We rent forestry carriers with their tools, and the harvester heads come back bent, dry of grease and worn by crews who never see them again. We need our own harvester head for final felling: one that hangs from the crane, fells the tree, strips its branches and cuts it to length.

1. Volume: 150 heads a year.
2. Stems: fell up to 720 mm; work the lying stem down to an 80 mm top.
3. Feed: 36 kN of pull, 5 m/s. Our carriers give 280 bar and at most 360 l/min.
4. Saw: 0.404 inch chain, 2.0 mm gauge, as our depots stock, at 40 m/s.
5. Loads: 1,500 kg of stem on the head; 160 kN of pull at the crane's rotator.
6. Measuring: length within 20 mm on a 5 m log, diameter within 5 mm.
7. Rotator: flange 250 mm across with a 105 mm opening, six M20 on a 173 mm circle.
8. Supply: ISO 6149 ports, M33 for pressure and return, M27 for second return and drain; 24 V at 20 A, and CAN.
9. Mass without rotator: 1,500 kg at most. On the lorry it fits into 2.0 m length, 1.8 m width and 1.8 m height.
10. Climate: -35 to +45 °C, rain, snow, bark and resin.
11. Repair: our depots replace worn or bent parts without welding. One person changes a chain in the forest in ten minutes with hand tools.
12. Safety: chain shot guarding to ISO 11837.
13. Price: 80,000 euros a head at most.

# The design

**What the forest asks of the head**

The head grips a standing tree, saws it, tips over with it and pulls the stem through knives. Four loads size it:

- Feed: 36 kN, which one blade may take alone when a branch stops the stem.
- Stem: 1,500 kg on two rollers, 7.4 kN each.
- Crane: 160 kN at the rotator, 80 kN for each side of the hanger.
- Grip: the tilt, arm and knife cylinders at 280 bar, thousands of times a week.

Below, y runs along the stem from the rotator, z from the stem toward the hood.

**Feed power: more than the carrier has**

36 kN × 5 m/s is 180 kW. The carrier gives 28 MPa × 6 l/s = 168 kW. Motors of one displacement can't reach both figures: those drawn come close to the pull and lose speed.

| Choice | Taken | Set aside | Why |
|---|---|---|---|
| Driven rollers | two on arms, one in the frame | two on arms only | two would also pull 36 kN, but at 18 kN each, with the stem sliding on the frame |
| Motors | two-speed, not drawn yet | fixed displacement | fixed ones are cheaper and need no shift valves, but miss 5 m/s |
| Equal arm angles | tie rod | flow divider | a divider's errors add up, and the stem leaves the middle |
| Length | free toothed wheel | counting roller turns | a driven roller slips |
| Tilt | two 63 mm cylinders beside the frame | one of 89 mm in the middle | the middle holds valves and hoses |
| Frame | welded plate | steel casting | 150 a year don't repay large patterns |

Each side motor of 820 cm³ runs in series with a centre motor of 450 cm³. A 400 mm side roller takes 820/(π × 0.4) = 653 cm³ per metre. The centre roller, about 220 mm over its studs, takes 651, so the same oil suits both. At half the pressure each, the side rollers give 2 × 1,827 Nm / 0.2 m = 18.3 kN and the centre roller 2 × 1,003 Nm / 0.11 m = 18.2 kN: 36.5 kN before losses.

**A row of bays between cross plates**

The frame is a deck with cross plates under it. Front knives, roller arms, rear knives and saw each have a bay, so knife and arm pins are held at both ends. The two yokes that carry the arms are 25 mm thick.

The hanger turns on an axis 1,050 mm behind the rotator's face. At 90° the packed head would be about 1,840 mm tall, over the lorry's limit. The hanger therefore folds flat, and turns through 125°. Over the first 110° its cylinders give at least 2 × 87.3 kN × 59.4 mm = 10.4 kNm. That lifts the head's 13.2 kN on a lever of 0.79 m, while the frame's ends lie within 0.72 m of the axis along the stem.

**Holding and stripping the stem**

A 70 mm cylinder closes each roller arm: 107.8 kN × 71 mm = 7.7 kNm at its worst, or 20 kN at the roller, 380 mm from the pivot. If one roller is blocked, the tie rod carries about 110 kN. It has to arch over the stem, so it bends; I make it of 25 mm wear steel.

Four knives move and two are fixed. The front blades are rolled to a radius of 300 mm, tighter than the largest stem, to wrap middling ones. While feeding, 80 bar gives a front knife 24.9 kN × 60 mm = 1.5 kNm. To hold, 280 bar gives 5.3 kNm. What 36 kN does to one blade's rib and hub isn't worked out yet.

**The saw**

A 30 cm³ motor at 6,500 rpm takes 195 l/min. Eighteen teeth × 20.52 mm × 108.3 turns a second is 40 m/s. A sealed compensator limits the flow, whatever the carrier's pump does. The bar swings round the motor's axis on two ball bearings. Its cylinder, at 120 bar, gives at least 11.3 kN × 67 mm = 0.76 kNm.

**Hanging from the crane**

If the crane jerks while a tilt cylinder pushes, a tilt pin carries 80 + 87 = 167 kN. At the pin's shoulder that is 167 kN × 16.5 mm / 11,800 mm³ = 233 MPa, about a third of what tempered 42CrMo4 yields at, but the shoulder is drawn sharp: it needs a radius and a fatigue sum.

The 25 mm plate behind the rotator is harder. Held by the two tilt arms alone it would see 80 kN × 98 mm / 17,700 mm³ = 443 MPa. The roof and floor welded behind it help; by how much is still to be worked out.

**Materials and processes**

| Pieces | Material | Process | What it asks |
|---|---|---|---|
| Frame, saw box, tilt arms, lugs, covers | S355 | laser, some bent or rolled | flat blanks; pin bores reamed in line after welding |
| Hoods | S355, 4 mm | laser, bent or rolled | single curves |
| Knives, slide plates, rails, tie rod, measuring wheel | wear steel 450 HB | laser; blades rolled and ground | edges ground last |
| Knife hubs, bosses, arm tubes | S355 | turned | bored after welding |
| Pins | 42CrMo4 | turned, hardened, ground | round shanks, ground last |
| Centre roller | 42CrMo4 | turned, broached | through bore |
| Pivot bushes | phosphor bronze | turned | one chucking |
| Studs | 23MnB4 | cold headed | 266 a head, 39,900 a year, repay the tool |
| Hose and valve blocks | S355 | drilled, tapped | straight passages |
| Module housing | aluminium 6061-T6 | milled | two set-ups |

Bought: motors, cylinders, valves, bar, chain, tensioner, bearings, sensors, hoses. The four large kinds of cylinder share 30 mm pins, which keeps the spares few.

**Hoses that follow moving arms**

The crane's lines end at a block on the hanger and arch into the hood. The valve bank lies on the deck. Hoses to the side motors go round the arm as it shuts; the supply hoses are about 1,100 mm long for 1,055 needed. Pressure can shorten a hose by 4%, or 44 of those 45 mm, so they must be longer. Four looms leave a sealed control module.

**Order of assembly and service**

Weld, bore and paint the frame. Then fit the cylinders of the roller arms and of the measuring arm, rear and front knives, centre roller, near arm, tie rod, far arm, measuring wheel, slide rails, saw, skid, valves, tank, module, hoods, and last the hanger. Shims at the tilt, arm and knife pivots take up what welding leaves. Pins come out after a few bolts. Large pivots and the large cylinders' eyes have grease nipples; the interval is still to be set.

**Check against the brief**

- 720 mm stem: to be tested. The stem's far side lies about 930 mm from the saw's axis. With an 820 mm bar the chain's back would run 931 mm from it, which leaves nothing for tolerances; with the 840 mm bar it runs 951, which leaves 21 mm. The nose loop reaches out far enough to cover the parked nose, and stays within the width of the arms.
- 80 mm top: met; rollers and front knives close on about 60 mm.
- Pull of 36 kN: missed. 36.5 kN leaves almost nothing for motor losses, and 2% of loss already misses. The two-speed motors must be larger than those drawn, by what is lost in them, in valves and in hoses.
- Feed speed: missed. 5 m/s needs 391 l/min; 360 gives 4.6 m/s. The motors' second speed must need less than 360, and can pull 33.6 kN at most. All four must shift together and in one ratio, as side and centre motors share their oil.
- Chain speed: to be tested. 40 m/s takes 195 l/min and what the motor leaks. The compensator is therefore set and sealed on each head by 6,500 rpm measured at the sprocket, not by 195 l/min, and with no stem and cool oil, when the motor leaks least: a faster chain is likelier to break. In warm oil it runs slower than asked, a question to the buyer that is still open. The valve's 200 l/min leaves 5 for the leakage, or 2.5%. If that takes more, the saw needs a valve of higher rating on the same face, as the bank has no room for a larger one.
- 1,500 kg of stem: to be tested. The arms give 20 kN against 7.4 kN a roller, but on the largest stems the rollers press from the side, and the knives have to carry; what they hold at 280 bar has to be worked out first.
- 160 kN at the rotator: not shown until the plate behind it is worked out with roof and floor, then tested. The tilt bushes also see 116 MPa at that peak; if their bronze's limit is lower, they must be longer.
- Measuring: to be tested. One pulse is 471 mm / 1,024 = 0.46 mm of stem. Diameter is read at the front knives' hubs; play and reading error must be added up against 5 mm.
- Rotator, ports, 24 V and CAN: met: flange 250 mm, opening 105 mm, six M20 on 173 mm; two M33 and two M27 ports to ISO 6149; nine coils and the oil pump draw 8 A of 20.
- Mass: to be tested. 1,250 kg is planned; a sum over the pieces as drawn gives about 1,350 kg, which leaves 150 kg for hoses, oil, a stronger yoke and larger motors, so the first head gets weighed.
- Lorry: met, about 1.9 m long with its spare cable, 1.63 m wide with open arms and under 1.6 m tall (allowed: 2.0, 1.8 and 1.8 m).
- Climate: to be tested, above all the module's NBR gasket at -35 °C. Common NBR hardens near -30 °C, so it is a low-temperature grade; silicone would swell in oil that leaks under the hood. The S355 must be a grade tough at that cold, such as NL.
- Repair without welding: met for pins, bushes, rails, knives, whole rollers and the skid, a flat bar screwed to three seats on the saw box; missed for wearing parts that are welded to the frame, such as the slide plates and the saw box's nose loop. These must be bolted to seats on the frame too; the slide plates lie between the cross plates, and can't be screwed to their edges as the rails are. The front one also ties the front yoke together under its cut-out, so it stays welded until the yoke is strong without it.
- Chain change: to be tested. It takes a 13 and a 24 mm socket.
- Chain shot: to be tested; a 50 mm bar and a catcher stand in its way.
- Price: not costed. Plate instead of castings and shared cylinder pins serve it; two-speed motors don't.

Three weak spots remain. The front yoke is cut out for the measuring arm, and I estimate 345 MPa there at full grip, which is the yield of S355 at 25 mm; strain gauges go there first. If it cracks, a tree can fall, so it needs more steel round that cut-out, sized for fatigue and without help from the slide plate, which is to be bolted; that adds mass. The steel goes on the yoke's front, since the tie rod passes 6.5 mm behind it. The tie rod's estimate is 540 MPa; its fatigue has to be worked out, and the rod deepened if it falls short. The switch that reports the bar home lets go at about 2° of swing, and the chain meets the largest stem at 2.8°. The switch's tolerance must fit into that 0.8°, or its lap must shrink.

Not yet in the model that follows:

- stronger front yoke, rounded tilt pin shoulder, longer supply hoses, an S355 grade for the cold, two-speed feed motors with their shift valves, bolted slide plates and nose loop, which hold up its release

design.py (build123d, millimetres) builds the pieces and their assembly, and ends with product, the parts list, where each made piece names the folder of its shop programs. Part 1 of 5:

FILE: design.py
"""Forestry harvester head, stem channel down and tilt frame folded forward.

x runs across the head (the saw box hangs on the -x, "near" side), y along the stem from the rotator seat to the saw, z from the stem to the hood.
Plate is structural steel S355
"""

import functools
import math
from collections import defaultdict, namedtuple

from build123d import *


NEAR, FAR = -1, 1
SIDES = (NEAR, FAR)
HAND = {NEAR: "Near", FAR: "Far"}
PLAY = 0.08  # off the shaft of a running fit
GRIP, CLOSE_IN = 0.09, 0.06  # on the outside of a pressed bush, and what its bore shrinks by in the press
GLUE_GAP = 0.06
BEARING_GRIP = 0.02  # off the seat of an outer ring; an inner ring's has half as much
END_PLAY, SHIM_T = 0.5, 2  # a pack of DIN 988 shims at each end of a pivot takes up what welding leaves, down to this play
WELD_GAP = 0.4  # on the diameter of a cut hole that takes a welded tube
CLEAR = {4: 4.5, 5: 5.5, 6: 6.6, 8: 9, 10: 11, 12: 13.5, 16: 17.5, 20: 22, 24: 26}  # holes for bolts
COARSE = {3: 0.5, 4: 0.7, 5: 0.8, 6: 1, 8: 1.25, 10: 1.5, 12: 1.75, 16: 2, 20: 2.5, 24: 3}
FLATS = {6: 10, 8: 13, 10: 16, 12: 18, 14: 19, 16: 24, 18: 24, 20: 30, 24: 36, 27: 32, 33: 41}

# ISO 6149-1 ports: the thread's pitch and length, the spot face, the mouth and depth of the O-ring's cone, and the bore of a fitting
Port = namedtuple("Port", "pitch length spot mouth cone bore")
PORTS = {14: Port(1.5, 12, 25, 15.8, 2.4, 6), 18: Port(1.5, 15, 29, 19.8, 2.4, 8), 27: Port(2, 20, 40, 29.4, 3.1, 18), 33: Port(2, 20, 49, 35.4, 3.1, 23)}
SPOT_DEEP, CONE_ANGLE = 1, 15

DROP = 164.4

# Stem channel: the largest stem lies against the centre roller
STEM_R, STEM_Z = 365, 300
CHANNEL_Z = STEM_Z + STEM_R

# Main frame: each cross plate by its front face and its thickness
FRONT_Y, FRONT_T = 330, 15
YOKE_YS, YOKE_T = (635, 1070), 25
WALL_Y, WALL_T = 1335, 12
SAW_PLATE_Y, SAW_PLATE_T = 1490, 12
BACK_Y, BACK_T = 1670, 8
DECK_Z, DECK_T, DECK_HALF = 950, 10, 200
DECK_TOP = DECK_Z + DECK_T
SIDE_T = 15
SIDE_X = DECK_HALF + SIDE_T
BELLY_Z, BELLY_HALF = 672, 135  # the flat under the cross plates
WING_Z = 835  # where the side plates stand on the yokes
SHOULDER = ((535, 695), (340, 805))  # the sloping top of a yoke's wing
SHOULDER_W, SHOULDER_T = 60, 10
SLING_HOLE, SIDE_BOLT = (1213, 977), (1300, 975)
CORNER, CORNER_T, CORNER_LS = ((90, DECK_Z), (DECK_HALF, 892)), 10, {"Short": 101, "Long": 211}
GROMMET_D, WALL_GROMMET, SAW_GROMMETS = 60, (-150, 858), ((-250, 880), (215, 850))
KEEL_X, KEEL_Y, KEEL_T = 105, 700, 15
SLIDE_HALF, SLIDE_Z, SLIDE_T = 85, 668, 15
RAIL_W, RAIL_T, RAIL_WAIST = 30, 12, 130
RAIL_X = KEEL_X + KEEL_T / 2
RAIL_YS = (YOKE_YS[0] + YOKE_T / 2, 780, 1030, YOKE_YS[1] + YOKE_T / 2)

# Cylinders: closed is from pin to pin, wide holds for the barrel's eye and the rod's, foot and neck are from each pin to the barrel.
# The ends of a stroke are the stops of its joint (but full tilt ends on the buffers), and bar is what its valve lets through
BAR = 280
Ram = namedtuple("Ram", "name bore rod tube closed stroke pin eye wide foot neck bar")
TILT_RAM = Ram("Tilt", 63, 36, 75, 408, 205, 30, 60, (40, 40), 40, 42, BAR)
ARM_RAM = Ram("Arm", 70, 40, 84, 360, 142, 30, 62, (40, 40), 40, 87, BAR)
FRONT_KNIFE_RAM = Ram("Front knife", 63, 36, 75, 343, 155, 30, 60, (40, 36), 55, 49, BAR)
REAR_KNIFE_RAM = FRONT_KNIFE_RAM._replace(name="Rear knife", closed=373, stroke=154, neck=73)
SAW_RAM = Ram("Saw", 40, 20, 50, 360, 170, 25, 42, (22, 22), 30, 38, 120)
WHEEL_RAM = Ram("Wheel", 32, 18, 42, 169, 54, 20, 38, (22, 22), 34, 29, 30)
RAM_CAP, RAM_GLAND, RAM_PORT_H = 10, 24, 20
DELIMB_BAR = 80  # the knives' pressure while a stem is fed; they take the full pressure only to fell and to carry

# Drives: a motor's torque is its displacement times the pressure
FEED_FORCE, FEED_SPEED, SAW_RPM, STEM_KG, SEAT_FORCE = 36000, 5000, 6500, 1500, 160000
SIDE_CM3, CENTRE_CM3, SAW_CM3 = 820, 450, 30
SIDE_TORQUE, CENTRE_TORQUE, SAW_TORQUE = (cm3 * BAR / (20 * math.pi) for cm3 in (SIDE_CM3, CENTRE_CM3, SAW_CM3))
SERIES_SHARE = 0.5  # a side motor and a centre motor in series share the pressure; one gets it all only while the other's roller slips
SAW_FLOW, CHAIN_OIL_BAR = SAW_CM3 * SAW_RPM / 1000, 25  # litres a minute for 40 m/s of chain; the pressure that tensions it

PIN_D, PIN_HEAD, PIN_HEAD_T = 30, 42, 6
PIN_FLAT, PIN_STOP, STOP_PLAY = 16, (10, 24), 0.4  # a flat on the head lies against a block on the lug, so that the pin turns only in the greased eye
LUG_T, LUG_GAP, LUG_R = 15, 42, 36
PIN_GRIP = LUG_GAP + 2 * LUG_T
LUG_OFFSETS = (-PIN_GRIP / 2, LUG_GAP / 2)  # of a pair's first faces, from the cylinder's plane
ACCESS_D, SOCKET_D = 44, 32  # let a pin and a socket through

# Tilt frame, in (y, z)
TILT_AT, TILT_RANGE = (1050, 895), 125
TILT_X, TILT_T, TILT_EYE_R = 328, 20, 68
TILT_OUT = TILT_X + TILT_T
TILT_RAM_X, TILT_BASE, TILT_ROD = 276, (530, 977), (1142, 962)
ROD_LOCK_REACH, ROD_LOCK_ANGLE, ROD_LOCK_T = 40, 250, 4
TILT_BOSS_D, TILT_SHANK_D, TILT_SHANK_L, TILT_HEAD_T, TILT_NIPPLE_R = 90, 50, 70, 12, 24
TILT_DOUBLER_T = TILT_RAM_X - PIN_GRIP / 2 - SIDE_X
PIVOT_D, PIVOT_SEAT, BUSH_FLANGE_T = 60, 70, 4
END_ROOM = BUSH_FLANGE_T + SHIM_T + END_PLAY
TAPER_Y, TAPER_ANGLE, TAPER_R = 250, 40, 160  # the arms close in toward the bridge
PAD_FOOT, PAD_SLOPE, PAD_L, PAD_W, PAD_T = (733, 1047), 17, 140, 86, 10
HUMP = ((592, 1090), (535, 1128, 40), (462, 1066))
LEDGE_Z, LEDGE_T, LEDGE_DROP = 834, 12, 10
SEAT_Z, SEAT_D, SEAT_BORE, SEAT_T, SEAT_PCD = 840, 250, 105, 12, 173  # the rotator's flange, 6 x M20
BRIDGE_T, BRIDGE_HALF, BRIDGE_Z = 25, 171, (718, 1013)
BRIDGE_BACK = SEAT_T + BRIDGE_T
ROOF_Z, ROOF_T, WEB_Y, FLOOR_Z = 1003, 10, 165, 775
DOUBLER_T, CLEVIS_Y, CLEVIS_T = 8, 460, 20
HOSE_RING_AT, HOSE_RING, HOSE_RING_R, HOSE_RING_WIRE, THIN_HOSE_D = (932, 917), (92, 66), 28, 10, 18
CLAMPS, TILT_ARM_HOLE = ((770, 922), (335, 898)), (330, 960, 8)
FOOT_BOLTS = ((75, 985, 24), (-118, 950, 12))
BLOCK_AT, BLOCK_LEAN, BLOCK_ROLL, BLOCK, SHELF_T = (22, 1092), 25, 11, (310, 90, 84), 10
BLOCK_GRIP = 70  # under the heads of the screws through a block
GUSSET_XS, GUSSET_H = (-30, 100), 66
BLOCK_INLET_Y, BLOCK_OUTLET_Z, CHAIN_X = -10, 40, 138
SOCKET_X, SOCKET_H = -112, 30
BLOCK_PORTS = ((-66, 27), (-8, 33), (54, 33), (108, 27))  # x and thread: drain, pressure, return, second return
BLOCK_BOLTS = [(x, y) for x in (-141, 141) for y in (-28, 28)]
END_GAUGE_Z, FRONT_GAUGE_Z, END_THREADS = 42, 52, [(y, z) for y in (-15, 15) for z in (-20, 20)]
BUFFER_X, BUFFER_D, BUFFER_H, BUFFER_STUD = 305, 100, 40, 25
BRACKET_HALF, BRACKET_T, BRACKET_Z, BRACKET_R = 56, 10, 964, 37

# Roller arms: local sizes have the pivot at 0, x inward and z up the roller's axis
ARM_AT, ARM_Y = (456, 655), 865
ARM_POSE, ARM_SWING = 7, (1, 78)  # of the roller's axis from upright; shut, rollers and front knives lie on a top of 60 mm
ARM_TUBE_D, ARM_TUBE_BORE, ARM_BUSH_L, ARM_RING_R = 90, 66, 60, 60
ARM_TUBE_L = YOKE_YS[1] - YOKE_YS[0] - YOKE_T - 2 * END_ROOM
ARM_LEVER, ARM_RAM_Y, ARM_BASE = (66, 94), 800, (48, 860)
TIE_NEAR, TIE_FAR, TIE_Y, TIE_T, TIE_EYE_R = (-58, -108), (98, 74), 666.5, 25, 41
# The tie rod's edges, from the near eye to the far one. It arches over the stem and the measuring wheel, and is deepest where it bends most
TIE_BELLY = ((-345, 545, 150), (-175, 762, 130), (48, 773, 160), (190, 698, 150))
TIE_BACK = ((-410, 594, 50), (-250, 904, 190), (22, 910, 70), (176, 779, 60))
TIE_PIN_D, TIE_SHANK_D, TIE_SEAT, TIE_HEAD, TIE_HEAD_T, TIE_BOSS_D, TIE_BOSS_L = 45, 40, 50, 58, 5, 64, 68
TIE_LEVER_T, TIE_LEVER_R, TIE_PAD, TIE_SHANK_L, TIE_SCREW_DEEP = 20, 42, (-125, -62), 48, 12
CHEEK_HALF, CHEEK_T, CHEEK_R, CHEEK_X, CHEEK_ANGLE = 172, 10, 25, -170, 55
COVER_Z, COVER_T, COVER_NOSE, COVER_FOOT = -48, 6, -226, (-288, -190)
REST_X, REST = -160, (90, 15, 10)  # under the cover
SHIELD_AT, SHIELD_R = (-100, 92), 58
ROLLER_X, ROLLER_D, ROLLER_TOP, ROLLER_W, RIM_T = -143, 400, -310, 140, 10
MOTOR_PLATE_Z, MOTOR_PLATE_T, MOTOR_PILOT, MOTOR_PCD, MOTOR_PAIR = -215, 20, 160, 205, 25
HUB_Z, HUB_PILOT, HUB_PCD, DISC_T = -385, 150, 205, 15
GUARD_R, GUARD_T, GUARD_HALF, GUARD_H, GUARD_FLANGE_T, GUARD_PCD = 210, 8, 58, 225, 10, 372
GUARD_BOLTS = (-44, -22, 0, 22, 44)
STUD_D, STUD_FOOT, STUD_H, STUD_TIP = 22, 8, 20, 7
STUD_COLUMNS, STUD_ROWS = 30, ((-58, -12, 34), (-58, -35, 11, 57))  # both kinds of column have a stud at the outer edge, where small stems lie

# Centre roller, in (y, z): its studs stand 10 mm proud of the fixed blades
CENTRE_AT, CENTRE_HALF, CENTRE_WAIST, CENTRE_LAND, CENTRE_R, CENTRE_CONE = (950, 760), 103, 15, 13, 84, 10
CENTRE_COLUMNS, CENTRE_ROWS = 14, ((27, 61), (44, 78))
CENTRE_PILOT, CENTRE_PCD, CENTRE_SHAFT = 125, 160, 50  # ISO 3019-2 flange 125 B4
SPLINES, SPLINE_BORE, SPLINE_D, SPLINE_W, SPLINE_PLAY = 8, 46, 54, 9, 0.12  # ISO 14, flanks H11/d10

# Knives: local sizes have the pivot at 0, with the blade's root lying on the largest stem. The front blades curl in from there, to wrap stems of 300 to 500 mm
Knife = namedtuple("Knife", "name ram at radius arc lever base planes bay poses swing hub nipple")
FRONT_KNIFE = Knife("Front", FRONT_KNIFE_RAM, (240, 700), 300, (140, 230), 61, (165, 840), {NEAR: 403, FAR: 498}, (FRONT_Y + FRONT_T, YOKE_YS[0]), {NEAR: 76, FAR: 60}, (-13, 87), 84, 225)
REAR_KNIFE = Knife("Rear", REAR_KNIFE_RAM, (265, 645), STEM_R, (150, 207), 66, (145, 840), {NEAR: 1270, FAR: 1160}, (YOKE_YS[1] + YOKE_T, WALL_Y), {NEAR: 62, FAR: 58}, (-8, 92), 72, 115)
KNIFE_PIN_D, KNIFE_SEAT, KNIFE_BUSH_L, KNIFE_HUB_BORE = 45, 53, 45, 50
KNIFE_LEVER, KNIFE_RING_R, RIB_T, KNIFE_WEB_T = 100, 54, 20, 20
BLADE_T, BLADE_W, EDGE_ANGLE, EDGE_LAND = 10, 90, 30, 0.5
BLADE_BACK = (PIN_GRIP + RIB_T - LUG_T) / 2  # from the cylinder's plane
FIXED_R, FIXED_HALF, FIXED_W, FIXED_BACK_T = 420, 36, 115, 20
FIXED_BOLTS = ((-120, 708), (0, 716), (120, 708))
FLAG_T, FLAG_REACH = 10, 58  # the lock plate of a pivot pin
RING_D, RING_SEAT, RING_W, RING_BACK, READER_R, READER_BOLTS = 100, 70, 12, 3, 68, 14  # diameter encoders

# Measuring wheel, in (y, z)
WHEEL_PIVOT, WHEEL_AT, WHEEL_HORN, WHEEL_BASE = (586, 740), (773, 725), (586, 905), (376, 905)
WHEEL_D, WHEEL_T, WHEEL_TEETH, WHEEL_SWING = 150, 12, 30, (-4, 14)
WHEEL_ARM_X, WHEEL_ARM_T, WHEEL_HUB_D, WHEEL_SEAT_D, WHEEL_DIP = 20, 20, 56, 34, (686, 706)
WHEEL_CASE_X, WHEEL_CASE_L, WHEEL_CASE_D = 14, 38, 68
WHEEL_PCD, ENCODER_PCD = 40, 55
WHEEL_SLOT_Z, WHEEL_SLOT_R, WHEEL_SLOT_ROOM = 766, 19, 10  # the front yoke's slot ends in a wide arch just over the lifted arm
WHEEL_NOTCH_Z, WHEEL_NOTCH_R = 853, 11  # the top of the arm lugs' notch, just over the lifted wheel

# Saw box, in (x, z)
BOX_KNEE, BOX_TOP, BOX_TOE, BOX_FAR_Z, BOX_TIP_R = (372, 985), (185, 1250), (-762, 200), 740, 130
BOX_HEEL_X, BOX_THROAT_R, BOX_RIM_T = -440, 368, 8
RIM_SEAM, RIM_END_X = 160, -520  # down the near side from the knee; under the tip
SAW_COVER_T, SAW_COVER_ENDS, SAW_COVER_BOLTS = 6, (287, 593), ((242, 1465), (516, 1465))
COVER_LUG_T, COVER_HOLE = 20, (88, 20, 12)
LOOP_Y, LOOP_T = 1568, 20
SKID, SKID_AT, SKID_GRIP = (860, 40, 30), (300, -25), 16  # its middle, down the near side and in from it; what its screws clamp
SKID_SEAT_T, SKID_BOLTS = 20, [(x, 0) for x in (-300, 0, 300)]
RIM_CAP, RIM_CAP_AT, EYE_AT = (196, 144, 24), (402, 1656), (25, 1535)
SHOT_GUARD_AT, SHOT_GUARD_D = (339, 748), 50

# Saw. All that swings but bar and chain stays within MOUNT_R of the axis, and so out of the throat
SAW_AT, SAW_Y, SAW_PARK, SAW_SWING = (48, 862), 1620, 215, 95
SAW_LEVER, SAW_LEVER_ANGLE, SAW_BASE = 115, 74, (-392, 732)
SAW_MOTOR_D, SAW_FLANGE_D, SAW_PCD, SAW_NOSE_D = 116, 186, 162, 44
SAW_BEARING, RETAINER_PCD = (70, 100, 16, 85), 57
SAW_HUB_Y, SAW_RING_Y, SAW_RING_L, SAW_RING_D, SAW_RING_PCD = 1516, 1534, 57, 136, 118
SAW_LEVER_Y, SAW_LEVER_T, HOLDER_T, BAR_T, BAR_PAD_T, BAR_CLAMP_T = 1542, 20, 19, 6, 7, 12
MOUNT_R, HOLDER_R, HOLDER_HALF, PAD_HALF = 194, 78, 62, 47
BAR_TAIL, BAR_L, BAR_HALF, BAR_NOSE_R, BAR_BOLTS = 104, 840, 38, 34, (122, 156)
BAR_TIP = BAR_TAIL + BAR_L  # from the sprocket's axis; the chain reaches the far side of a 720 mm stem
TONGUE, TONGUE_HALF, TONGUE_R, SLIDE_PLAY = (108, 170), 28, 8, 0.3  # the bar pad's tongue slides in the holder's slot
SLACKEN, TAKE_UP = 22, 12  # its travel from where a new chain is taut
TENSIONER_BOLTS, CROSSHEAD_BOLTS = [(x, y) for x in (116, 162) for y in (-20, 20)], [(77, y) for y in (-22, 22)]
OIL_FEED, OIL_HOLE, OIL_D, OIL_GROOVE, OIL_NIPPLE_L = (146, -20), (146, -42), 4, (6, 2), 26
CHAIN_PITCH, CHAIN_GAUGE, SPROCKET_TEETH = 10.26, 2, 18  # 0.404 inch saw chain
SPROCKET_R = 55
CATCHER_AT = (93, 940)
HOME_REACH, HOME_LAP = 140, 2  # the parked tensioner's trailing edge laps the home switch's axis, and leaves it before the chain meets a stem
HATCH_LAP, HATCH_BOLTS = 34, 6

# Hood: its inner faces, in (y, z)
HOOD_T, HOOD_SEAM, HOOD_BEND_R, HOOD_LEAN, HOOD_CAMBER = 4, 1085, 40, 32, 5
HOOD_HEM, HOOD_KNEE = 975, ((400, 1070), (HOOD_SEAM, 1222))
HOOD_CROWN = ((HOOD_SEAM, 1303), (770, 1276), (492, 1180))
NOSE_SLOPE, NOSE_VEE = 47, 6
TAIL_Y, TAIL_HEM, TAIL_TOP, TAIL_BREAK, TAIL_SLOPE = HOOD_SEAM + 7, 1018, 1296, 1262, 32
HOSE_GAP_HALF, HOSE_GAP_Y = 130, 955
HOOD_BOLTS, TAIL_BOLTS = ((470, 992), (900, 992)), ((1235, 1034), (1340, 1034))
TAIL_HINGE, TAIL_LUG_R = (1465, 1138), 15
HOSE_GUARD_HALF, HOSE_GUARD = 120, ((84, 116), (0, 116, 62), (0, 0))

# Under the hood
BANK_Y, BANK = 588, (160, 594, 104)
BANK_TOP = DECK_TOP + BANK[2]
GALLERY_X, GALLERY_DEEP, GALLERY_D, FEED_SLANT, WORK_DEEP, MOTOR_DEEP = 21, 75, 25, 16, 24, 45  # pressure is in the near gallery, return in the far one
SMALL_VALVES = {name: 623 + 47 * k for k, name in enumerate(("front knives", "wheel", "arms", "tilt", "rear knives", "saw swing"))}
LARGE_VALVES = {name: 928 + 94 * k for k, name in enumerate(("near feed", "far feed", "saw"))}  # each carries 200 litres a minute at most
INLETS, SENSOR_Y = {"pressure": (NEAR, 996), "return": (FAR, 996), "second return": (FAR, 1090)}, 646
SMALL_BOLTS = ((-21.5, -15.5), (19, -16.25), (19, 16.25), (-21.5, 15.5))  # ISO 4401-03
# ISO 4401-07, as the standard gives it from the first bolt
ISO_07 = {"P": (50, 14.3), "T": (18.3, 14.3), "A": (34.1, 55.6), "B": (65.9, 55.6), "G1": (76.6, 0), "G2": (18.3, 69.9),
          "F1": (0, 0), "F2": (101.6, 0), "F3": (101.6, 69.9), "F4": (0, 69.9), "F5": (34.1, -1.6), "F6": (50, 71.5)}
LARGE_FACE = {name: (ISO_07["A"][0] - x, y - ISO_07["F4"][1] / 2) for name, (x, y) in ISO_07.items()}  # turned so that P lies over the near gallery
LARGE_BOLTS, LARGE_SCREWS, LARGE_DOWELS = ([LARGE_FACE[name] for name in names] for names in (("F1", "F2", "F3", "F4"), ("F5", "F6"), ("G1", "G2")))
LARGE_MIDDLE, LARGE_PORT_D = sum(x for x, _ in LARGE_BOLTS) / 4, 17.5
BANK_BOLTS = [(x, y) for x in (-50, 50) for y in (694, 1168)]
FIXTURE_HOLES, FIXTURE_D, BANK_HEAD_D = [(x, BANK_Y + y) for x in (-69, 69) for y in (10, BANK[1] - 10)], 9, 18  # these hold the block on the mill's table
TANK_Y, TANK, TANK_T, TANK_R, TANK_FOOT, TANK_FLOOR, TANK_LAND = 1190, (220, 214, 236), 3, 6, 37, 10, 4
NECK_AT, NECK_D, NECK_THREAD, NECK_TOP = (65, 1222), 48, 36, 1304
PUMP_AT, OUTLET_AT, OUTLET_L = (30, 1455), (-70, 998), 24
MANIFOLD_AT, MANIFOLD = (-181, 1270), (30, 130, 27)
MANIFOLD_BOLTS, MANIFOLD_PORTS = [(MANIFOLD_AT[0], MANIFOLD_AT[1] + y) for y in (-59, 59)], (-39, -13, 13, 39)
TANK_BOLTS = [(side * (TANK[0] / 2 + 22), TANK_Y + y) for side in SIDES for y in (22, TANK[1] - 22)]
PUMP_BOLTS = [(PUMP_AT[0] + x, PUMP_AT[1]) for x in (-34, 34)]
MODULE_AT, MODULE, MOUNT_H, LID_T, GASKET_T = (0, 492), (256, 146, 56), 20, 4, 1.5  # deep enough for the mated plugs and the bend of their wires
GASKET_SEAT, GASKET_R = (251, 141, 1.2), 7  # the lid shuts on the rim round it, and squeezes the gasket by a fifth
MODULE_MOUNTS = [(x, y) for x in (-137, 137) for y in (-45, 45)]
LID_BOLTS = [(x, y) for x in (-119, -60, 0, 60, 119) for y in (-64.5, 0, 64.5) if y or abs(x) > 60]
MODULE_EAR, MODULE_EAR_T, MODULE_POCKET, MODULE_WELL, POCKET_R = 21, 6, (226, 118), (86, 4), 10
BOARD, BOARD_Z = (200, 110, 1.6), 10
BOARD_HOLES = [(x, y) for x in (-94, 0, 94) for y in (-49, 49)]
GLANDS, GLAND_Y, VENT_AT = (-75, -25, 25, 75), 30, (0, -36)
SENSOR_BOX_AT, SENSOR_BOX, SENSOR_PLUG_H = (177, 478), (32, 156, 16), 34
SENSOR_PLUGS, SENSOR_BOX_BOLTS = range(-54, 55, 18), [(SENSOR_BOX_AT[0], SENSOR_BOX_AT[1] + y) for y in (-70, 70)]

# Bought units
WASHERS = {8: (24, 8.4, 2), 10: (30, 10.5, 2.5), 12: (37, 13, 3), 16: (50, 17, 3), 20: (60, 21, 4), 24: (44, 25, 4)}
SHIMS = {45: 55, 60: 75}
MOTOR_TOP, MOTOR_PORTS = 46, ((16, 52, 24), (52, 16, 24), (12, 12, 14))
CENTRE_MOTOR_L, SAW_MOTOR_L, SPROCKET_T, CHAIN_H = 200, 128, 12, 7
TENSIONER_T, TENSIONER_HALF, TENSIONER_GRIP, PLUNGER_D, CROSSHEAD_T = 32, 36, 23, 16, 12
CENTRE_MOTOR_D, CENTRE_FLANGE_T, CENTRE_PORT, CENTRE_DRAIN, SAW_PORT = 130, 20, 84, 45, 90
SHOULDER_SCREWS, SHOULDER_THREAD = {20: (16, 30, 14), 25: (20, 36, 16)}, 20  # thread, and the head's diameter and height
WHEEL_BEARING, ENCODER_L, READER_T = (20, 42, 12, 27), 30, 20
SMALL_VALVE_H, LARGE_VALVE_H, PILOT_Z, COMPENSATOR_H, PLUG_Z, PUMP_H, GLAND_H = 42, 45, 80, 60, 78, 84, 24
UNIONS = {18: (20, 1.5, 12, 24), 33: (36, 2, 18, 46)}  # ISO 8434-1 S: the thread for the swivel nut, its pitch and length, and the nut's flats
NIPPLE_H, HOSE_END, ELBOW_REACH, ELBOW_DROP, CLAMP_H, CLAMP_PITCH = 14, 3, 76, 50, 28, 32
TEE_REACH, SENSOR_L = (64, 92), 56

X, Y, Z = Vector(1, 0, 0), Vector(0, 1, 0), Vector(0, 0, 1)
LOW = (Align.CENTER, Align.CENTER, Align.MIN)


# Outlines and stock shapes

def sin(angle):
    return math.sin(math.radians(angle))


def cos(angle):
    return math.cos(math.radians(angle))


def tan(angle):
    return math.tan(math.radians(angle))


def polar(radius, angle, centre=(0, 0)):
    return centre[0] + radius * cos(angle), centre[1] + radius * sin(angle)


def swung(point, angle, centre=(0, 0)):
    x, y = point[0] - centre[0], point[1] - centre[1]
    return centre[0] + x * cos(angle) - y * sin(angle), centre[1] + x * sin(angle) + y * cos(angle)


def ring_of(diameter, count, first=0, centre=(0, 0)):
    return [polar(diameter / 2, first + 360 * k / count, centre) for k in range(count)]


def both(*points):
    """The points, and their mirror images across x = 0 in the order that closes an outline."""
    return [*points, *((-p[0], *p[1:]) for p in reversed(points))]


def sized(points, diameter):
    return [(*p, diameter) for p in points]


def closed(arcs):
    """The face inside a row of arcs (start, middle, end) that straight lines join."""
    edges = []
    for (a, m, b), (c, _, _) in zip(arcs, arcs[1:] + arcs[:1]):
        if (a - b).length > 1e-6:
            edges.append(Edge.make_three_point_arc(a, m, b))
        if (b - c).length > 1e-6:
            edges.append(Edge.make_line(b, c))
    face = Face(Wire(edges))
    return face if face.normal_at().Z > 0 else -face


def outline(*corners):
    """A polygon of corners (x, y), or (x, y, radius) where they are rounded."""
    points, arcs = [Vector(*c[:2]) for c in corners], []
    for k, (p, corner) in enumerate(zip(points, corners)):
        if len(corner) < 3 or not corner[2]:
            arcs.append((p, p, p))
            continue
        u, v = (points[k - 1] - p).normalized(), (points[(k + 1) % len(points)] - p).normalized()
        half, radius = math.degrees(math.acos(u.dot(v))) / 2, corner[2]
        arcs.append((p + u * radius / tan(half), p + (u + v).normalized() * (radius / sin(half) - radius), p + v * radius / tan(half)))
    return closed(arcs)


def lobes(*circles):
    """The outline drawn tight, anticlockwise, round circles (x, y, radius); one of negative radius hollows it."""
    normals = []
    for a, b in zip(circles, circles[1:] + circles[:1]):
        way = math.degrees(math.atan2(b[1] - a[1], b[0] - a[0]))
        normals.append(way - math.degrees(math.acos((a[2] - b[2]) / math.dist(a[:2], b[:2]))))
    arcs = []
    for k, (x, y, radius) in enumerate(circles):
        sweep = (normals[k] - normals[k - 1]) % 360 - (360 if radius < 0 else 0)
        arcs.append(tuple(Vector(*polar(radius, normals[k - 1] + sweep * f, (x, y))) for f in (0, 0.5, 1)))
    return closed(arcs)


def window(x0, x1, y0, y1, radius=0):
    return outline((x0, y0, radius), (x1, y0, radius), (x1, y1, radius), (x0, y1, radius))


def beside(path, offset):
    """The path of corners moved to its left; rounded corners keep their centres."""
    ways = [(Vector(*b[:2]) - Vector(*a[:2])).normalized() for a, b in zip(path, path[1:])]
    moved = []
    for corner, u, v in zip(path, ways[:1] + ways, ways + ways[-1:]):
        p = Vector(*corner[:2]) + Z.cross(u + v) * offset / (1 + u.dot(v))
        moved.append((p.X, p.Y, corner[2] - math.copysign(1, u.cross(v).Z) * offset if len(corner) > 2 and corner[2] else 0))
    return moved


def band(path, thickness):
    """The section of a bent strip: the path is one face, and the metal lies to its left."""
    return outline(*path, *reversed(beside(path, thickness)))


def on_flat(a, b):
    """The plane of a strip's flat from a toward b: x along it, y across the strip, z to the right of the path."""
    way = (Vector(*b[:2]) - Vector(*a[:2])).normalized()
    return Plane(Vector(*a[:2]), x_dir=way, z_dir=way.cross(Z))


def bend(plane, a, b, angle, radius, thickness):
    """Bends the edge from a to b of the panel on its left, up for a positive angle. Gives the next panel's plane: x away from the bend, y from a to b."""
    a, b = plane.from_local_coords(a), plane.from_local_coords(b)
    along, up = (b - a).normalized(), plane.z_dir
    axis = Axis(a + up * (radius + thickness if angle > 0 else -radius), -along if angle > 0 else along)
    revolve(Face(Wire.make_polygon([a, b, b + up * thickness, a + up * thickness])), axis, abs(angle))
    origin = axis.position + (a - axis.position).rotate(axis, abs(angle))
    return Plane(origin, x_dir=along.cross(up).rotate(axis, abs(angle)), z_dir=up.rotate(axis, abs(angle)))


def sunk(plane, hollows):
    """Round hollows under a plane, each from its place (x, y) and the corners of its section."""
    add([plane * Pos(x, y) * Solid.revolve(section(*corners), 360, Axis.Z) for x, y, corners in hollows], mode=Mode.SUBTRACT)


def drill_end(diameter, depth):
    return (diameter, -depth), (0, -depth - diameter / 2 / tan(70))


def bore(plane, holes, depth):
    """Round holes (x, y, diameter) from a plane, along its normal."""
    sunk(plane, [(x, y, ((0, 0), (d, 0), (d, depth), (0, depth))) for x, y, d in holes])


def drilled(plane, holes, depth):
    """Blind holes (x, y, diameter) into the face under a plane, with the drill's point."""
    sunk(plane, [(x, y, ((0, 2), (d, 2), *drill_end(d, depth))) for x, y, d in holes])


def tapped(plane, holes, depth):
    """Blind threads (x, y, diameter) into the face under a plane, each with the drill's run-out beyond it."""
    sunk(plane, [(x, y, ((0, 0), (d, 0), (d, -depth), (d - COARSE[d], -depth), *drill_end(d - COARSE[d], depth + 3 * COARSE[d]))) for x, y, d in holes])


def ported(plane, points, thread, passage, depth):
    """ISO 6149-1 ports in the face under a plane: a spot face, the cone that squeezes the O-ring, the thread, and the passage drilled on from it."""
    port = PORTS[thread]
    core, end, throat = thread - port.pitch, SPOT_DEEP + port.length, port.mouth - 2 * port.cone * tan(CONE_ANGLE)
    floor, foot = end + 3 * port.pitch, SPOT_DEEP + port.cone
    seat = ((port.spot, 0), (port.spot, -SPOT_DEEP), (port.mouth, -SPOT_DEEP), (throat, -foot), (thread, (thread - throat) / 2 - foot))
    step = ((core, -floor), (passage, -floor)) if passage < core else ()
    sunk(plane, [(x, y, ((0, 0), *seat, (thread, -end), (core, -end), *step, *drill_end(passage, depth))) for x, y in points])


def countersunk(plane, points, size):
    """Seats for ISO 10642 heads in the face under a plane."""
    head = 1.12 * size + 0.1
    sunk(plane, [(x, y, ((0, 0), (2 * head, 0), (size, size / 2 - head), (0, size / 2 - head))) for x, y in points])


def plate(shape, thickness, holes=(), windows=()):
    """A flat piece with round holes (x, y, diameter) and cut-outs."""
    with BuildPart() as piece:
        with BuildSketch():
            add(shape)
            for cut_out in windows:
                add(cut_out, mode=Mode.SUBTRACT)
            for x, y, diameter in holes:
                with Locations((x, y)):
                    Circle(diameter / 2, mode=Mode.SUBTRACT)
        extrude(amount=thickness)
    return piece.part


def disc(diameter, centre=(0, 0)):
    return Face(Wire.make_circle(diameter / 2, Plane((*centre, 0))))


def strip(path, thickness, width):
    with BuildPart() as piece:
        extrude(band(path, thickness), width)
    return piece.part


def section(*corners):
    """Half the section of a round piece, from corners (diameter, z), or (diameter, z, chamfer)."""
    points, cut = [Vector(c[0] / 2, c[1]) for c in corners], []
    for k, (p, corner) in enumerate(zip(points, corners)):
        near = (points[k - 1], points[(k + 1) % len(points)]) if len(corner) > 2 else (p,)
        cut += [p + (q - p).normalized() * corner[2] if q is not p else p for q in near]
    return Plane.XZ * outline(*((p.X, p.Y) for p in cut))


def turned(*corners):
    with BuildPart() as piece:
        revolve(section(*corners), Axis.Z)
    return piece.part


def sleeve(outside, inside, length, edge=1):
    return turned((inside, 0, edge), (outside, 0, edge), (outside, length, edge), (inside, length, edge))


def handed(piece, side, plane=Plane.XY):
    """The near piece as drawn, or its mirror image for the far side."""
    if side == NEAR:
        return piece
    with BuildPart() as image:
        add(piece)
        mirror(about=plane, mode=Mode.REPLACE)
    return image.part


# Sizes that follow from those above

def arm_point(local, side):
    """A point of a roller arm, in the head's (x, z)."""
    x, z = swung(local, ARM_POSE)
    return side * (ARM_AT[0] - x), ARM_AT[1] + z


def down_side(distance, out=0):
    """A point of the saw box's near side: so far down from its knee, and so far outside it."""
    p = on_flat(BOX_PATH[4], BOX_TOE).from_local_coords((distance, 0, out))
    return p.X, p.Y


def on_pad(along, up=0):
    """A point of a tilt arm's stop pad, from its rear lower edge."""
    return polar(up, 90 - PAD_SLOPE, polar(along, 180 - PAD_SLOPE, PAD_FOOT))


def on_bracket(along, up=0):
    """A point of a buffer's seat, which faces the stop pad at full tilt."""
    return swung(on_pad(PAD_L / 2 + along, PAD_T + BUFFER_H - up), -TILT_RANGE, TILT_AT)


def flag_hole(at, angle):
    return polar(FLAG_REACH, angle, at)


BOX_PATH = [(BOX_KNEE[0], BOX_FAR_Z), (*BOX_KNEE, 40), (*BOX_TOP, 75), (-BOX_TOP[0], BOX_TOP[1], 75), (-BOX_KNEE[0], BOX_KNEE[1], 40)]
BOX_TIP = [(*BOX_TOE, BOX_TIP_R), (BOX_HEEL_X, BOX_TOE[1], 40)]
BOX_THROAT = disc(2 * BOX_THROAT_R, (0, STEM_Z))
RIM_Y = SAW_PLATE_Y + SAW_PLATE_T
RIM_W = BACK_Y - RIM_Y
BEND_Y = TAPER_Y + (TAPER_R + TILT_T) * tan(TAPER_ANGLE / 2)
FACET_L = (TAPER_Y - BRIDGE_BACK) / cos(TAPER_ANGLE) - (BEND_Y - TAPER_Y)
CENTRE_BOLTS = ring_of(CENTRE_PCD, 4, 45)
MOTOR_BOLTS = [p for way in (-1, 1) for p in ring_of(MOTOR_PCD, 4, 45 + way * MOTOR_PAIR / 2)]  # in pairs, so that a key passes the arm's tube
RIM_D = ROLLER_D - 2 * STUD_H
SIDE_SPEED = math.degrees(FEED_SPEED / (ROLLER_D / 2))
GUARD_HOLES = [polar(GUARD_PCD / 2, 180 + angle, (ROLLER_X, 0)) for angle in GUARD_BOLTS]
SAW_COVER_KNEE = down_side((BOX_KNEE[1] - DECK_Z) * math.dist(BOX_PATH[4][:2], BOX_TOE) / (BOX_KNEE[1] - BOX_TOE[1]))
HOME_AT = swung((SAW_AT[0] + HOME_REACH, SAW_AT[1] - TENSIONER_HALF + HOME_LAP), SAW_PARK, SAW_AT)
OIL_INLET = Plane((OIL_FEED[0], -TENSIONER_HALF, -TENSIONER_T / 2), x_dir=X, z_dir=-Y)
KNIFE_FLAG_ANGLE = {FRONT_KNIFE.name: 90, REAR_KNIFE.name: 125}


def tapering(y, inside=0):
    """How far from the middle a tilt arm's facet lies at y: its outer face, or so far inside it."""
    return TILT_OUT - (TAPER_Y - y) * tan(TAPER_ANGLE) - inside / cos(TAPER_ANGLE)


def blade_centre(knife):
    """The axis that a knife's blade is rolled about, from its pivot."""
    return polar(STEM_R - knife.radius, knife.arc[0], (knife.at[0], STEM_Z - knife.at[1]))


def blade_root(knife):
    """Where the back of a knife's blade begins, from its pivot."""
    return polar(knife.radius + BLADE_T, knife.arc[0], blade_centre(knife))


def knife_holes(knife, locked):
    """The pin bores of a pair of knives, with the threads of their lock plates where these lie."""
    lock = flag_hole(knife.at, KNIFE_FLAG_ANGLE[knife.name])
    return both((*knife.at, KNIFE_PIN_D)) + (both((*lock, 12)) if locked else [])


# Main frame

def make_front_plate():
    shape = outline(*both((BELLY_HALF, BELLY_Z, 60), (290, 628, 45), (305, 780, 40), (SIDE_X + 15, 880, 15), (SIDE_X + 15, DECK_Z - 20), (SIDE_X, DECK_Z)))
    access = both((*FRONT_KNIFE.base, ACCESS_D))
    return plate(shape, FRONT_T, [*knife_holes(FRONT_KNIFE, True), *sized(FIXED_BOLTS, CLEAR[16]), *access], [window(-90, 90, 790, 860, 25)])


def yoke(holes, windows=()):
    """A cross plate whose wings carry the roller arms."""
    wing = ((BELLY_HALF + 20, BELLY_Z, 60), (392, 615, 20), (396, 578, 15), (535, 578, 70), (*SHOULDER[0], 30), SHOULDER[1], (SIDE_X + 25, WING_Z, 60), (DECK_HALF, WING_Z), (DECK_HALF, DECK_Z))
    with BuildPart() as piece:
        add(plate(outline(*both(*wing)), YOKE_T, [*both((*ARM_AT, PIVOT_D)), *holes], [*windows, *(window(s * 126, s * 186, 884, 936, 16) for s in SIDES)]))
        tapped(Plane((0, BELLY_Z, YOKE_T / 2), x_dir=X, z_dir=-Y), both((RAIL_X, 0, 8)), 16)
    return piece.part


def make_front_yoke():
    tie_pin = arm_point(TIE_FAR, FAR)
    holes = [*knife_holes(FRONT_KNIFE, False), *both((*flag_hole(ARM_AT, -90), 12)), (*tie_pin, TIE_HEAD + 2), *both((*FRONT_KNIFE.base, ACCESS_D), (*ARM_BASE, SOCKET_D))]
    holes += [h for z in (-READER_BOLTS, READER_BOLTS) for h in both((FRONT_KNIFE.at[0] - READER_R, FRONT_KNIFE.at[1] + z, 5))]
    wheel_arm = window(WHEEL_ARM_X - WHEEL_SLOT_ROOM, WHEEL_ARM_X + WHEEL_ARM_T + WHEEL_SLOT_ROOM, BELLY_Z - 20, WHEEL_SLOT_Z, WHEEL_SLOT_R)
    return yoke(holes, [wheel_arm])


def make_rear_yoke():
    return yoke([*knife_holes(REAR_KNIFE, True), *both((*REAR_KNIFE.base, ACCESS_D))])


def make_shoulder():
    """Broadens the top of a yoke's wing."""
    length = math.dist(*SHOULDER)
    return plate(outline((20, 0), (length - 4, 0), (length - 4, SHOULDER_W, 8), (85, SHOULDER_W, 30), (20, YOKE_T)), SHOULDER_T)


def make_side_plate():
    front, rear = YOKE_YS
    lower = ((FRONT_Y + FRONT_T, 882), (front - 30, 882, 20), (front - 12, WING_Z), (front + YOKE_T, WING_Z), (front + YOKE_T, 918, 12), (900, 918, 40), (985, 858, 30), (1030, 858, 10), (1040, WING_Z), (rear + YOKE_T + 10, WING_Z, 8), (rear + 60, 885, 20), (WALL_Y, 885), (WALL_Y, DECK_Z), (SAW_PLATE_Y, DECK_Z))
    upper = ((SAW_PLATE_Y, 1052), (1200, 1052, 30), (1110, 1010, 30), (400, 1010, 30), (FRONT_Y + FRONT_T, DECK_TOP))
    holes = [(*TILT_AT, TILT_BOSS_D - 20 + WELD_GAP), *sized((*HOOD_BOLTS, *TAIL_BOLTS, SIDE_BOLT), 10), (*WHEEL_HORN, 20), (*SLING_HOLE, 26)]
    return plate(outline(*lower, *upper), SIDE_T, holes)


def make_deck():
    """Carries valve bank, tank and module."""
    slots = [window(s * x0, s * x1, y0, y1, 18) for s in SIDES for x0, x1, y0, y1 in ((90, 188, 562, 634), (128, 188, 661, 1068), (148, 192, 1352, 1480))]
    mounts = [(MODULE_AT[0] + x, MODULE_AT[1] + y, 6) for x, y in MODULE_MOUNTS]
    return plate(window(-DECK_HALF, DECK_HALF, FRONT_Y, SAW_PLATE_Y), DECK_T, [*sized(BANK_BOLTS, 10), *mounts, *sized(TANK_BOLTS, 10), *sized(PUMP_BOLTS + MANIFOLD_BOLTS + SENSOR_BOX_BOLTS, 6)], slots)


def make_keel():
    """Carries a centre motor."""
    shape = window(KEEL_Y, YOKE_YS[1], BELLY_Z, DECK_Z)
    bolts = [(CENTRE_AT[0] + y, CENTRE_AT[1] + z, 12) for y, z in CENTRE_BOLTS]
    with BuildPart() as keel:
        add(plate(shape, KEEL_T, [(*CENTRE_AT, CENTRE_PILOT), *bolts], [window(ARM_RAM_Y - 50, ARM_RAM_Y + 50, 776, 928, 20), window(876, 1044, 858, 937, 24)]))
        tapped(Plane((0, BELLY_Z, KEEL_T / 2), x_dir=X, z_dir=-Y), [(y, 0, 8) for y in RAIL_YS[1:3]], 16)
    return keel.part


def make_front_slide_plate():
    y0, y1 = FRONT_KNIFE.bay
    return plate(window(-SLIDE_HALF, SLIDE_HALF, y0, y1), SLIDE_T, windows=[window(4, 56, WHEEL_PIVOT[0] - 45, y1 + 30, 12)])


def make_rear_slide_plate():
    return plate(window(-SLIDE_HALF, SLIDE_HALF, *REAR_KNIFE.bay), SLIDE_T)


def make_slide_rail():
    """Its waist, as wide as the keel, lets the centre roller through."""
    points, middle = [(0, y) for y in RAIL_YS], CENTRE_AT[0]
    waist = [window(side * KEEL_T / 2, side * RAIL_W, middle - RAIL_WAIST / 2, middle + RAIL_WAIST / 2, 6) for side in SIDES]
    with BuildPart() as rail:
        add(plate(window(-RAIL_W / 2, RAIL_W / 2, RAIL_YS[0] - 22, RAIL_YS[-1] + 22, 10), RAIL_T, sized(points, CLEAR[8]), waist))
        countersunk(Plane.XY.rotated((0, 180, 0)), points, 8)
    return rail.part


def corner_strip(length):
    """Closes the corner of deck and side plate into a tube, which takes a knife cylinder's moment to the next cross plate."""
    return plate(window(0, math.dist(*CORNER), 0, length), CORNER_T)


def make_short_corner_strip():
    return corner_strip(CORNER_LS["Short"])


def make_long_corner_strip():
    return corner_strip(CORNER_LS["Long"])


def knife_ram_lug(knife):
    inner, outer = beside(CORNER, -CORNER_T)
    return plate(lobes((*knife.base, LUG_R), outer, inner), LUG_T, [(*knife.base, PIN_D)])


def make_front_ram_lug():
    return knife_ram_lug(FRONT_KNIFE)


def make_rear_ram_lug():
    return knife_ram_lug(REAR_KNIFE)


def make_arm_ram_lug():
    """One plate from keel to keel for both cylinders, with room for the measuring wheel between them."""
    x, z = ARM_BASE
    shape = outline(*both((KEEL_X, DECK_Z), (KEEL_X, DECK_Z - 20), (x + LUG_R, z + 30, 30), (x + LUG_R, z - LUG_R, LUG_R - 4), (x - LUG_R, z - LUG_R, 14), (x - LUG_R, WHEEL_NOTCH_Z, WHEEL_NOTCH_R)))
    return plate(shape, LUG_T, both((x, z, PIN_D)))


def make_pin_stop():
    """Welded on the three sides that face away from the pin."""
    length, width = PIN_STOP
    return plate(window(PIN_FLAT + STOP_PLAY, PIN_FLAT + STOP_PLAY + length, -width / 2, width / 2), PIN_HEAD_T)


def make_wheel_lug():
    y, z = WHEEL_PIVOT
    return plate(lobes((y, z, 30), (YOKE_YS[0], z - 38, 0), (YOKE_YS[0], z + 45, 0)), LUG_T, [(y, z, PIN_D)])


def make_wheel_ram_lug():
    y, z = WHEEL_BASE
    return plate(lobes((y, z, 24), (y + 45, DECK_Z, 0), (y - 26, DECK_Z, 0)), WHEEL_ARM_T, [(y, z, 16)])


def make_tilt_boss():
    length = TILT_X - END_ROOM - DECK_HALF
    floor = length - TILT_SHANK_L - 2
    return turned((20, 0, 1), (TILT_BOSS_D - 20, 0, 1), (TILT_BOSS_D - 20, SIDE_T), (TILT_BOSS_D, SIDE_T, 1), (TILT_BOSS_D, length, 1), (TILT_SHANK_D, length, 1), (TILT_SHANK_D, floor), (20, floor))


def make_tilt_doubler():
    """Spreads the tilt boss's moment over the side plate."""
    return plate(lobes((*TILT_AT, 56), (1175, 935, 28), (950, 940, 18)), TILT_DOUBLER_T, [(*TILT_AT, TILT_BOSS_D + WELD_GAP)])


def make_tilt_lug():
    """Sits round the tilt boss and takes the tilt cylinder's rod."""
    holes = [(*TILT_AT, TILT_BOSS_D + WELD_GAP), (*TILT_ROD, PIN_D), (*polar(ROD_LOCK_REACH, ROD_LOCK_ANGLE, TILT_ROD), 8)]
    return plate(lobes((*TILT_AT, 57), (1120, 880, 25), (*TILT_ROD, 40)), LUG_T, holes)


# Saw box

def box_outline(*path):
    with BuildSketch() as shape:
        add(outline(*path, (-300, 340), (150, 580)))
        add(BOX_THROAT, mode=Mode.SUBTRACT)
    return shape.sketch


def make_motor_wall():
    """The front of the saw box, with the rear knives' pins; the covers lie on its edge."""
    step, t = SAW_COVER_ENDS[0], SAW_COVER_T
    tip = beside([down_side(step), *BOX_TIP[:1], BOX_TIP[1][:2]], t)
    shape = box_outline((215, 592), (330, 592, 55), (330, 760, 40), (SIDE_X + 15, 885, 15), (SIDE_X + 15, DECK_Z), (*SAW_COVER_KNEE, 16), down_side(step), *tip[:2], (*tip[2][:2], 34))
    holes = [*knife_holes(REAR_KNIFE, False), *sized(FIXED_BOLTS, CLEAR[16]), (*REAR_KNIFE.base, ACCESS_D), (*WALL_GROMMET, GROMMET_D)]
    return plate(shape, WALL_T, holes)


def make_saw_plate():
    """Carries the saw motor; its ears back the tilt buffers."""
    shape = box_outline((BOX_KNEE[0], BOX_FAR_Z - 35, 30), *BOX_PATH[1:], *BOX_TIP)
    with BuildPart() as piece:
        with BuildSketch():
            add(shape)
            for side in SIDES:
                add(outline((side * 200, 960), (side * BOX_KNEE[0], 960), (side * BOX_KNEE[0], 1118, 12), (side * 200, 1118)))
        extrude(amount=SAW_PLATE_T)
        bore(Plane.XY, [(*SAW_AT, SAW_MOTOR_D + 4), *sized(ring_of(SAW_PCD, 4, 45, SAW_AT), 12), (*HOME_AT, 18), *sized(SAW_GROMMETS, GROMMET_D)], SAW_PLATE_T)
    return piece.part

def hatch(margin):
    circles = ((*SAW_AT, 112), (*polar(SAW_LEVER, SAW_LEVER_ANGLE, SAW_AT), 48), (*polar(BAR_BOLTS[1], SAW_PARK, SAW_AT), 50))
    return lobes(*((x, z, r + margin) for x, z, r in circles))


def hatch_bolts():
    line = hatch(HATCH_LAP / 2).outer_wire()
    return [(round(p.X), round(p.Y)) for p in (line @ (k / HATCH_BOLTS) for k in range(HATCH_BOLTS))]


def make_back_plate():
    shape = box_outline((BOX_KNEE[0], BOX_FAR_Z - 35, 30), *BOX_PATH[1:], *BOX_TIP)
    return plate(shape, BACK_T, [*sized(hatch_bolts(), 8), (*SAW_BASE, ACCESS_D)], [hatch(0)])


def make_saw_hatch():
    """A socket reaches the parked bar's bolts through its slot."""
    slot = lobes(*((*polar(x, SAW_PARK, SAW_AT), SOCKET_D / 2 + 3) for x in BAR_BOLTS))
    return plate(hatch(HATCH_LAP), SAW_COVER_T, sized(hatch_bolts(), CLEAR[8]), [slot])


def make_chain_catcher():
    """Stops the end of a broken chain behind the sprocket."""
    return turned((0, 0), (30, 0, 1), (30, BACK_Y + BACK_T - SAW_Y + 6, 3), (0, BACK_Y + BACK_T - SAW_Y + 6))


def rim_windows(a, b, spans, radius=12):
    """Windows (from, to, front y, rear y) in the flat of the rim that starts at a."""
    for start, end, y0, y1 in spans:
        extrude(on_flat(a, b) * window(start, end, BACK_Y - y1, BACK_Y - y0, radius), 12, both=True, mode=Mode.SUBTRACT)


def make_top_rim():
    far_foot, far_knee, far_top, near_top, near_knee = BOX_PATH
    slope = [(36, 100, 1518, 1614), (163, 229, 1525, 1655)]
    with BuildPart() as rim:
        extrude(band([*BOX_PATH, down_side(RIM_SEAM)], BOX_RIM_T), RIM_W)
        rim_windows(far_foot, far_knee, [(60, 160, 1530, 1645)])
        rim_windows(far_knee, far_top, slope)
        rim_windows(far_top, near_top, [(152, 218, 1530, 1645)])
        length = math.dist(near_top[:2], near_knee[:2])
        rim_windows(near_top, near_knee, [(length - b, length - a, y0, y1) for a, b, y0, y1 in slope])
        rim_windows(near_top, near_knee, [(length - 137, length - 125, y - 11, y + 11) for y in (1566, 1633)], 5)
        rim_windows(near_knee, BOX_TOE, [(70, 128, 1530, 1655)])
        rim_windows(near_knee, BOX_TOE, [(14, 26, 1616, 1638)], 5)
    return rim.part


def make_side_rim():
    knee, toe = BOX_PATH[4], BOX_TIP[0]
    tip = Vector(BOX_TOE[0] + BOX_TIP_R / tan(math.degrees(math.atan2(knee[1] - toe[1], knee[0] - toe[0])) / 2), BOX_TOE[1] + BOX_TIP_R)
    with BuildPart() as rim:
        extrude(band([down_side(RIM_SEAM), toe, (RIM_END_X, toe[1])], BOX_RIM_T), RIM_W)
        rim_windows(knee, toe, [(200, 273, 1590, 1656), (178, 304, 1516, 1556), (430, 560, 1540, 1640)])
        rim_windows(knee, toe, [(585, 672, SAW_Y - 18, SAW_Y + 20)], 0)
        steps = ((312, 14, 12), (382, 14, 12), (382, 154, 12), (346, 154, 12), (346, 100, 12), (312, 76, 12))
        extrude(on_flat(knee, toe) * outline(*steps), 12, both=True, mode=Mode.SUBTRACT)
        for y0, y1, start, sweep in ((1520, 1650, 160, 48), (SAW_Y - 18, SAW_Y + 20, 150, 120)):  # the bar's nose parks in this slot, beside the loop, and swings out through it
            gap = Plane(tip, x_dir=Vector(*polar(1, start)), z_dir=Vector(*polar(1, start - 90))) * window(BOX_TIP_R - 20, BOX_TIP_R + 10, BACK_Y - y1, BACK_Y - y0)
            revolve(gap, Axis(tip, Z), sweep, mode=Mode.SUBTRACT)
        with Locations((tip.X, toe[1], BACK_Y - SAW_Y - 20)):
            Box(80, 40, 38, align=(Align.MIN, Align.CENTER, Align.MIN), mode=Mode.SUBTRACT)
    return rim.part


def make_rim_cap():
    """A raised, windowed rubbing cap on the rim."""
    (length, width, height), t, r = RIM_CAP, 4, 8
    with BuildPart() as cap:
        add(plate(window(0, length, r + t, width - r - t), t, windows=[window(x, x + 46, 62, 112, 10) for x in (40, 128)]))
        for a, b in (((0, r + t), (length, r + t)), ((length, width - r - t), (0, width - r - t))):
            leg = bend(Plane.XY, a, b, -90, r, t)
            extrude(leg * window(0, height - r, 0, length), t)
    return cap.part


def make_nose_loop():
    with BuildPart() as loop:
        with BuildSketch():
            add(lobes((-675, 385, 62), (-675, 310, 86), (-590, 262, 76)))
            add(lobes((-675, 375, 38), (-675, 312, 58), (-600, 275, 52)), mode=Mode.SUBTRACT)
            add(outline(BOX_PATH[4][:2], BOX_TIP[0], (BOX_HEEL_X, BOX_TOE[1]), (0, 600)), mode=Mode.SUBTRACT)
        extrude(amount=LOOP_T)
    return loop.part


def make_lifting_eye():
    return plate(outline((0, 0), (104, 0), (104, 62, 36), (0, 62, 36)), 15, windows=[window(20, 84, 14, 44, 14)])


def make_skid():
    """A flat bar that wears in the saw box's place; its screws lie sunk in it."""
    length, width, thickness = SKID
    with BuildPart() as skid:
        add(plate(window(-length / 2, length / 2, -width / 2, width / 2, 8), thickness, sized(SKID_BOLTS, CLEAR[12])))
        bore(Plane.XY.offset(thickness), sized(SKID_BOLTS, 20), SKID_GRIP - thickness)
    return skid.part


def make_skid_seat():
    half = SKID[1] / 2
    return plate(window(-half, half, -half, half), SKID_SEAT_T, [(0, 0, 12)])


def make_shot_guard():
    """A hard round bar at the rim's end, against chain shot."""
    with BuildPart() as bar:
        Cylinder(SHOT_GUARD_D / 2, RIM_W, align=LOW)
    return bar.part


def make_motor_box_end():
    return strip([down_side(SAW_COVER_ENDS[1] + 2), BOX_TIP[0], (RIM_END_X, BOX_TOE[1])], SAW_COVER_T, SAW_PLATE_Y - WALL_Y)


def make_cover_lug():
    return plate(outline((-25, 0), (25, 0), (25, 50, 15), (-25, 50, 15)), COVER_LUG_T, [(0, SAW_PLATE_Y - SAW_COVER_BOLTS[0][1], 16)])


def make_lower_saw_cover():
    start, end = SAW_COVER_ENDS
    s, y = SAW_COVER_BOLTS[1]
    return plate(outline((start + 1, 2), (end - 30, 2, 20), (end, 35, 20), (end, SAW_PLATE_Y - WALL_Y), (start + 1, SAW_PLATE_Y - WALL_Y)), SAW_COVER_T, [(s, SAW_PLATE_Y - y, CLEAR[16])])


def make_upper_saw_cover():
    """Lies on the motor wall's edge, with a lip folded down in front of it."""
    t, r, end, width = SAW_COVER_T, 16, SAW_COVER_ENDS[0], SAW_PLATE_Y - WALL_Y
    s, y = SAW_COVER_BOLTS[0]
    angle = math.degrees(math.atan2(BOX_KNEE[1] - BOX_TOE[1], -BOX_KNEE[0] - BOX_TOE[0]))
    start = math.dist(BOX_PATH[4][:2], SAW_COVER_KNEE) + r * tan(angle / 2)
    with BuildPart() as cover:
        add(plate(outline((start, 2), (end, 2, 10), (end, width), (start, width)), t, [(s, SAW_PLATE_Y - y, CLEAR[16]), COVER_HOLE]))
        top = bend(Plane.XY, (start, width), (start, 2), -angle, r, t)
        extrude(top * window(0, 112, 0, width - 2), t)
        lip = bend(Plane.XY, (end, width), (start + 25, width), -90, 12, t)
        extrude(lip * outline((0, 0), (55, 0, 10), (55, end - start - 90, 20), (0, end - start - 25)), t)
    return cover.part


def bracket_path():
    """Round a buffer's bracket, from the saw plate and back to it, in (y, z)."""
    (y, z), (next_y, next_z) = on_bracket(0), on_bracket(1)
    slope, end = (next_z - z) / (next_y - y), SAW_PLATE_Y - 7
    return [(end, z + (end - y) * slope), (y + (BRACKET_Z - z) / slope, BRACKET_Z, BRACKET_R), (SAW_PLATE_Y, BRACKET_Z)]


def make_buffer_bracket():
    path = bracket_path()
    with BuildPart() as bracket:
        extrude(band(path, BRACKET_T), 2 * BRACKET_HALF)
        bore(on_flat(*path[:2]), [(math.dist(path[0], on_bracket(0)), BRACKET_HALF, CLEAR[16])], -BRACKET_T)
    return bracket.part


def make_bracket_cheek():
    path = beside(bracket_path(), BRACKET_T)
    return plate(outline(*path, (SAW_PLATE_Y, path[0][1])), BRACKET_T)

# Hood: its panels lie on the faces of two forms and meet corner to corner

def leaning(knee):
    """The plane of the far shoulder, which leans in from the knee line."""
    a, b = (Vector(SIDE_X, *p) for p in knee)
    along = (b - a).normalized()
    return Plane(a, x_dir=along, z_dir=X.rotate(Axis(a, along), -HOOD_LEAN))


def creases(form, *normals):
    """The edges between faces of the form that look along each pair of normals."""
    def edges(normal):
        return [e for f in form.faces() if f.geom_type == GeomType.PLANE and f.normal_at().dot(normal) > 0.9999 for e in f.edges()]
    return [e for a, b in normals for e in edges(a) if any(e.is_same(other) for other in edges(b))]


def flipped(v):
    return Vector(-v.X, v.Y, v.Z)


NOSE = Plane((0, *HOOD_CROWN[2]), z_dir=Vector(tan(NOSE_VEE), -sin(NOSE_SLOPE), cos(NOSE_SLOPE)))
CAMBER = Plane((0, 0, HOOD_CROWN[0][1]), x_dir=Y, z_dir=Vector(cos(HOOD_CAMBER), 0, -sin(HOOD_CAMBER)))
CROWN = Edge.make_three_point_arc(*((y, z - HOOD_CROWN[0][1]) for y, z in HOOD_CROWN))
TAIL = Plane((0, TAIL_BREAK, TAIL_TOP), z_dir=Vector(0, sin(TAIL_SLOPE), cos(TAIL_SLOPE)))
TAIL_KNEE = ((TAIL_Y, HOOD_KNEE[1][1]), (SAW_PLATE_Y, HOOD_KNEE[1][1]))


@functools.cache
def hood_form():
    shoulder = leaning(HOOD_KNEE)
    with BuildPart() as form:
        with Locations((0, 200, HOOD_HEM)):
            Box(SIDE_X, HOOD_SEAM - 200, 400, align=Align.MIN)
        with BuildSketch(CAMBER):
            with Locations(CROWN.arc_center), Locations(Rot(0, 0, -90)):
                Circle(CROWN.radius)
        extrude(amount=400, both=True, mode=Mode.INTERSECT)
        split(bisect_by=NOSE, keep=Keep.BOTTOM)
        split(bisect_by=shoulder, keep=Keep.BOTTOM)
        fillet(creases(form, (X, shoulder.z_dir)), HOOD_BEND_R)
    return form.part
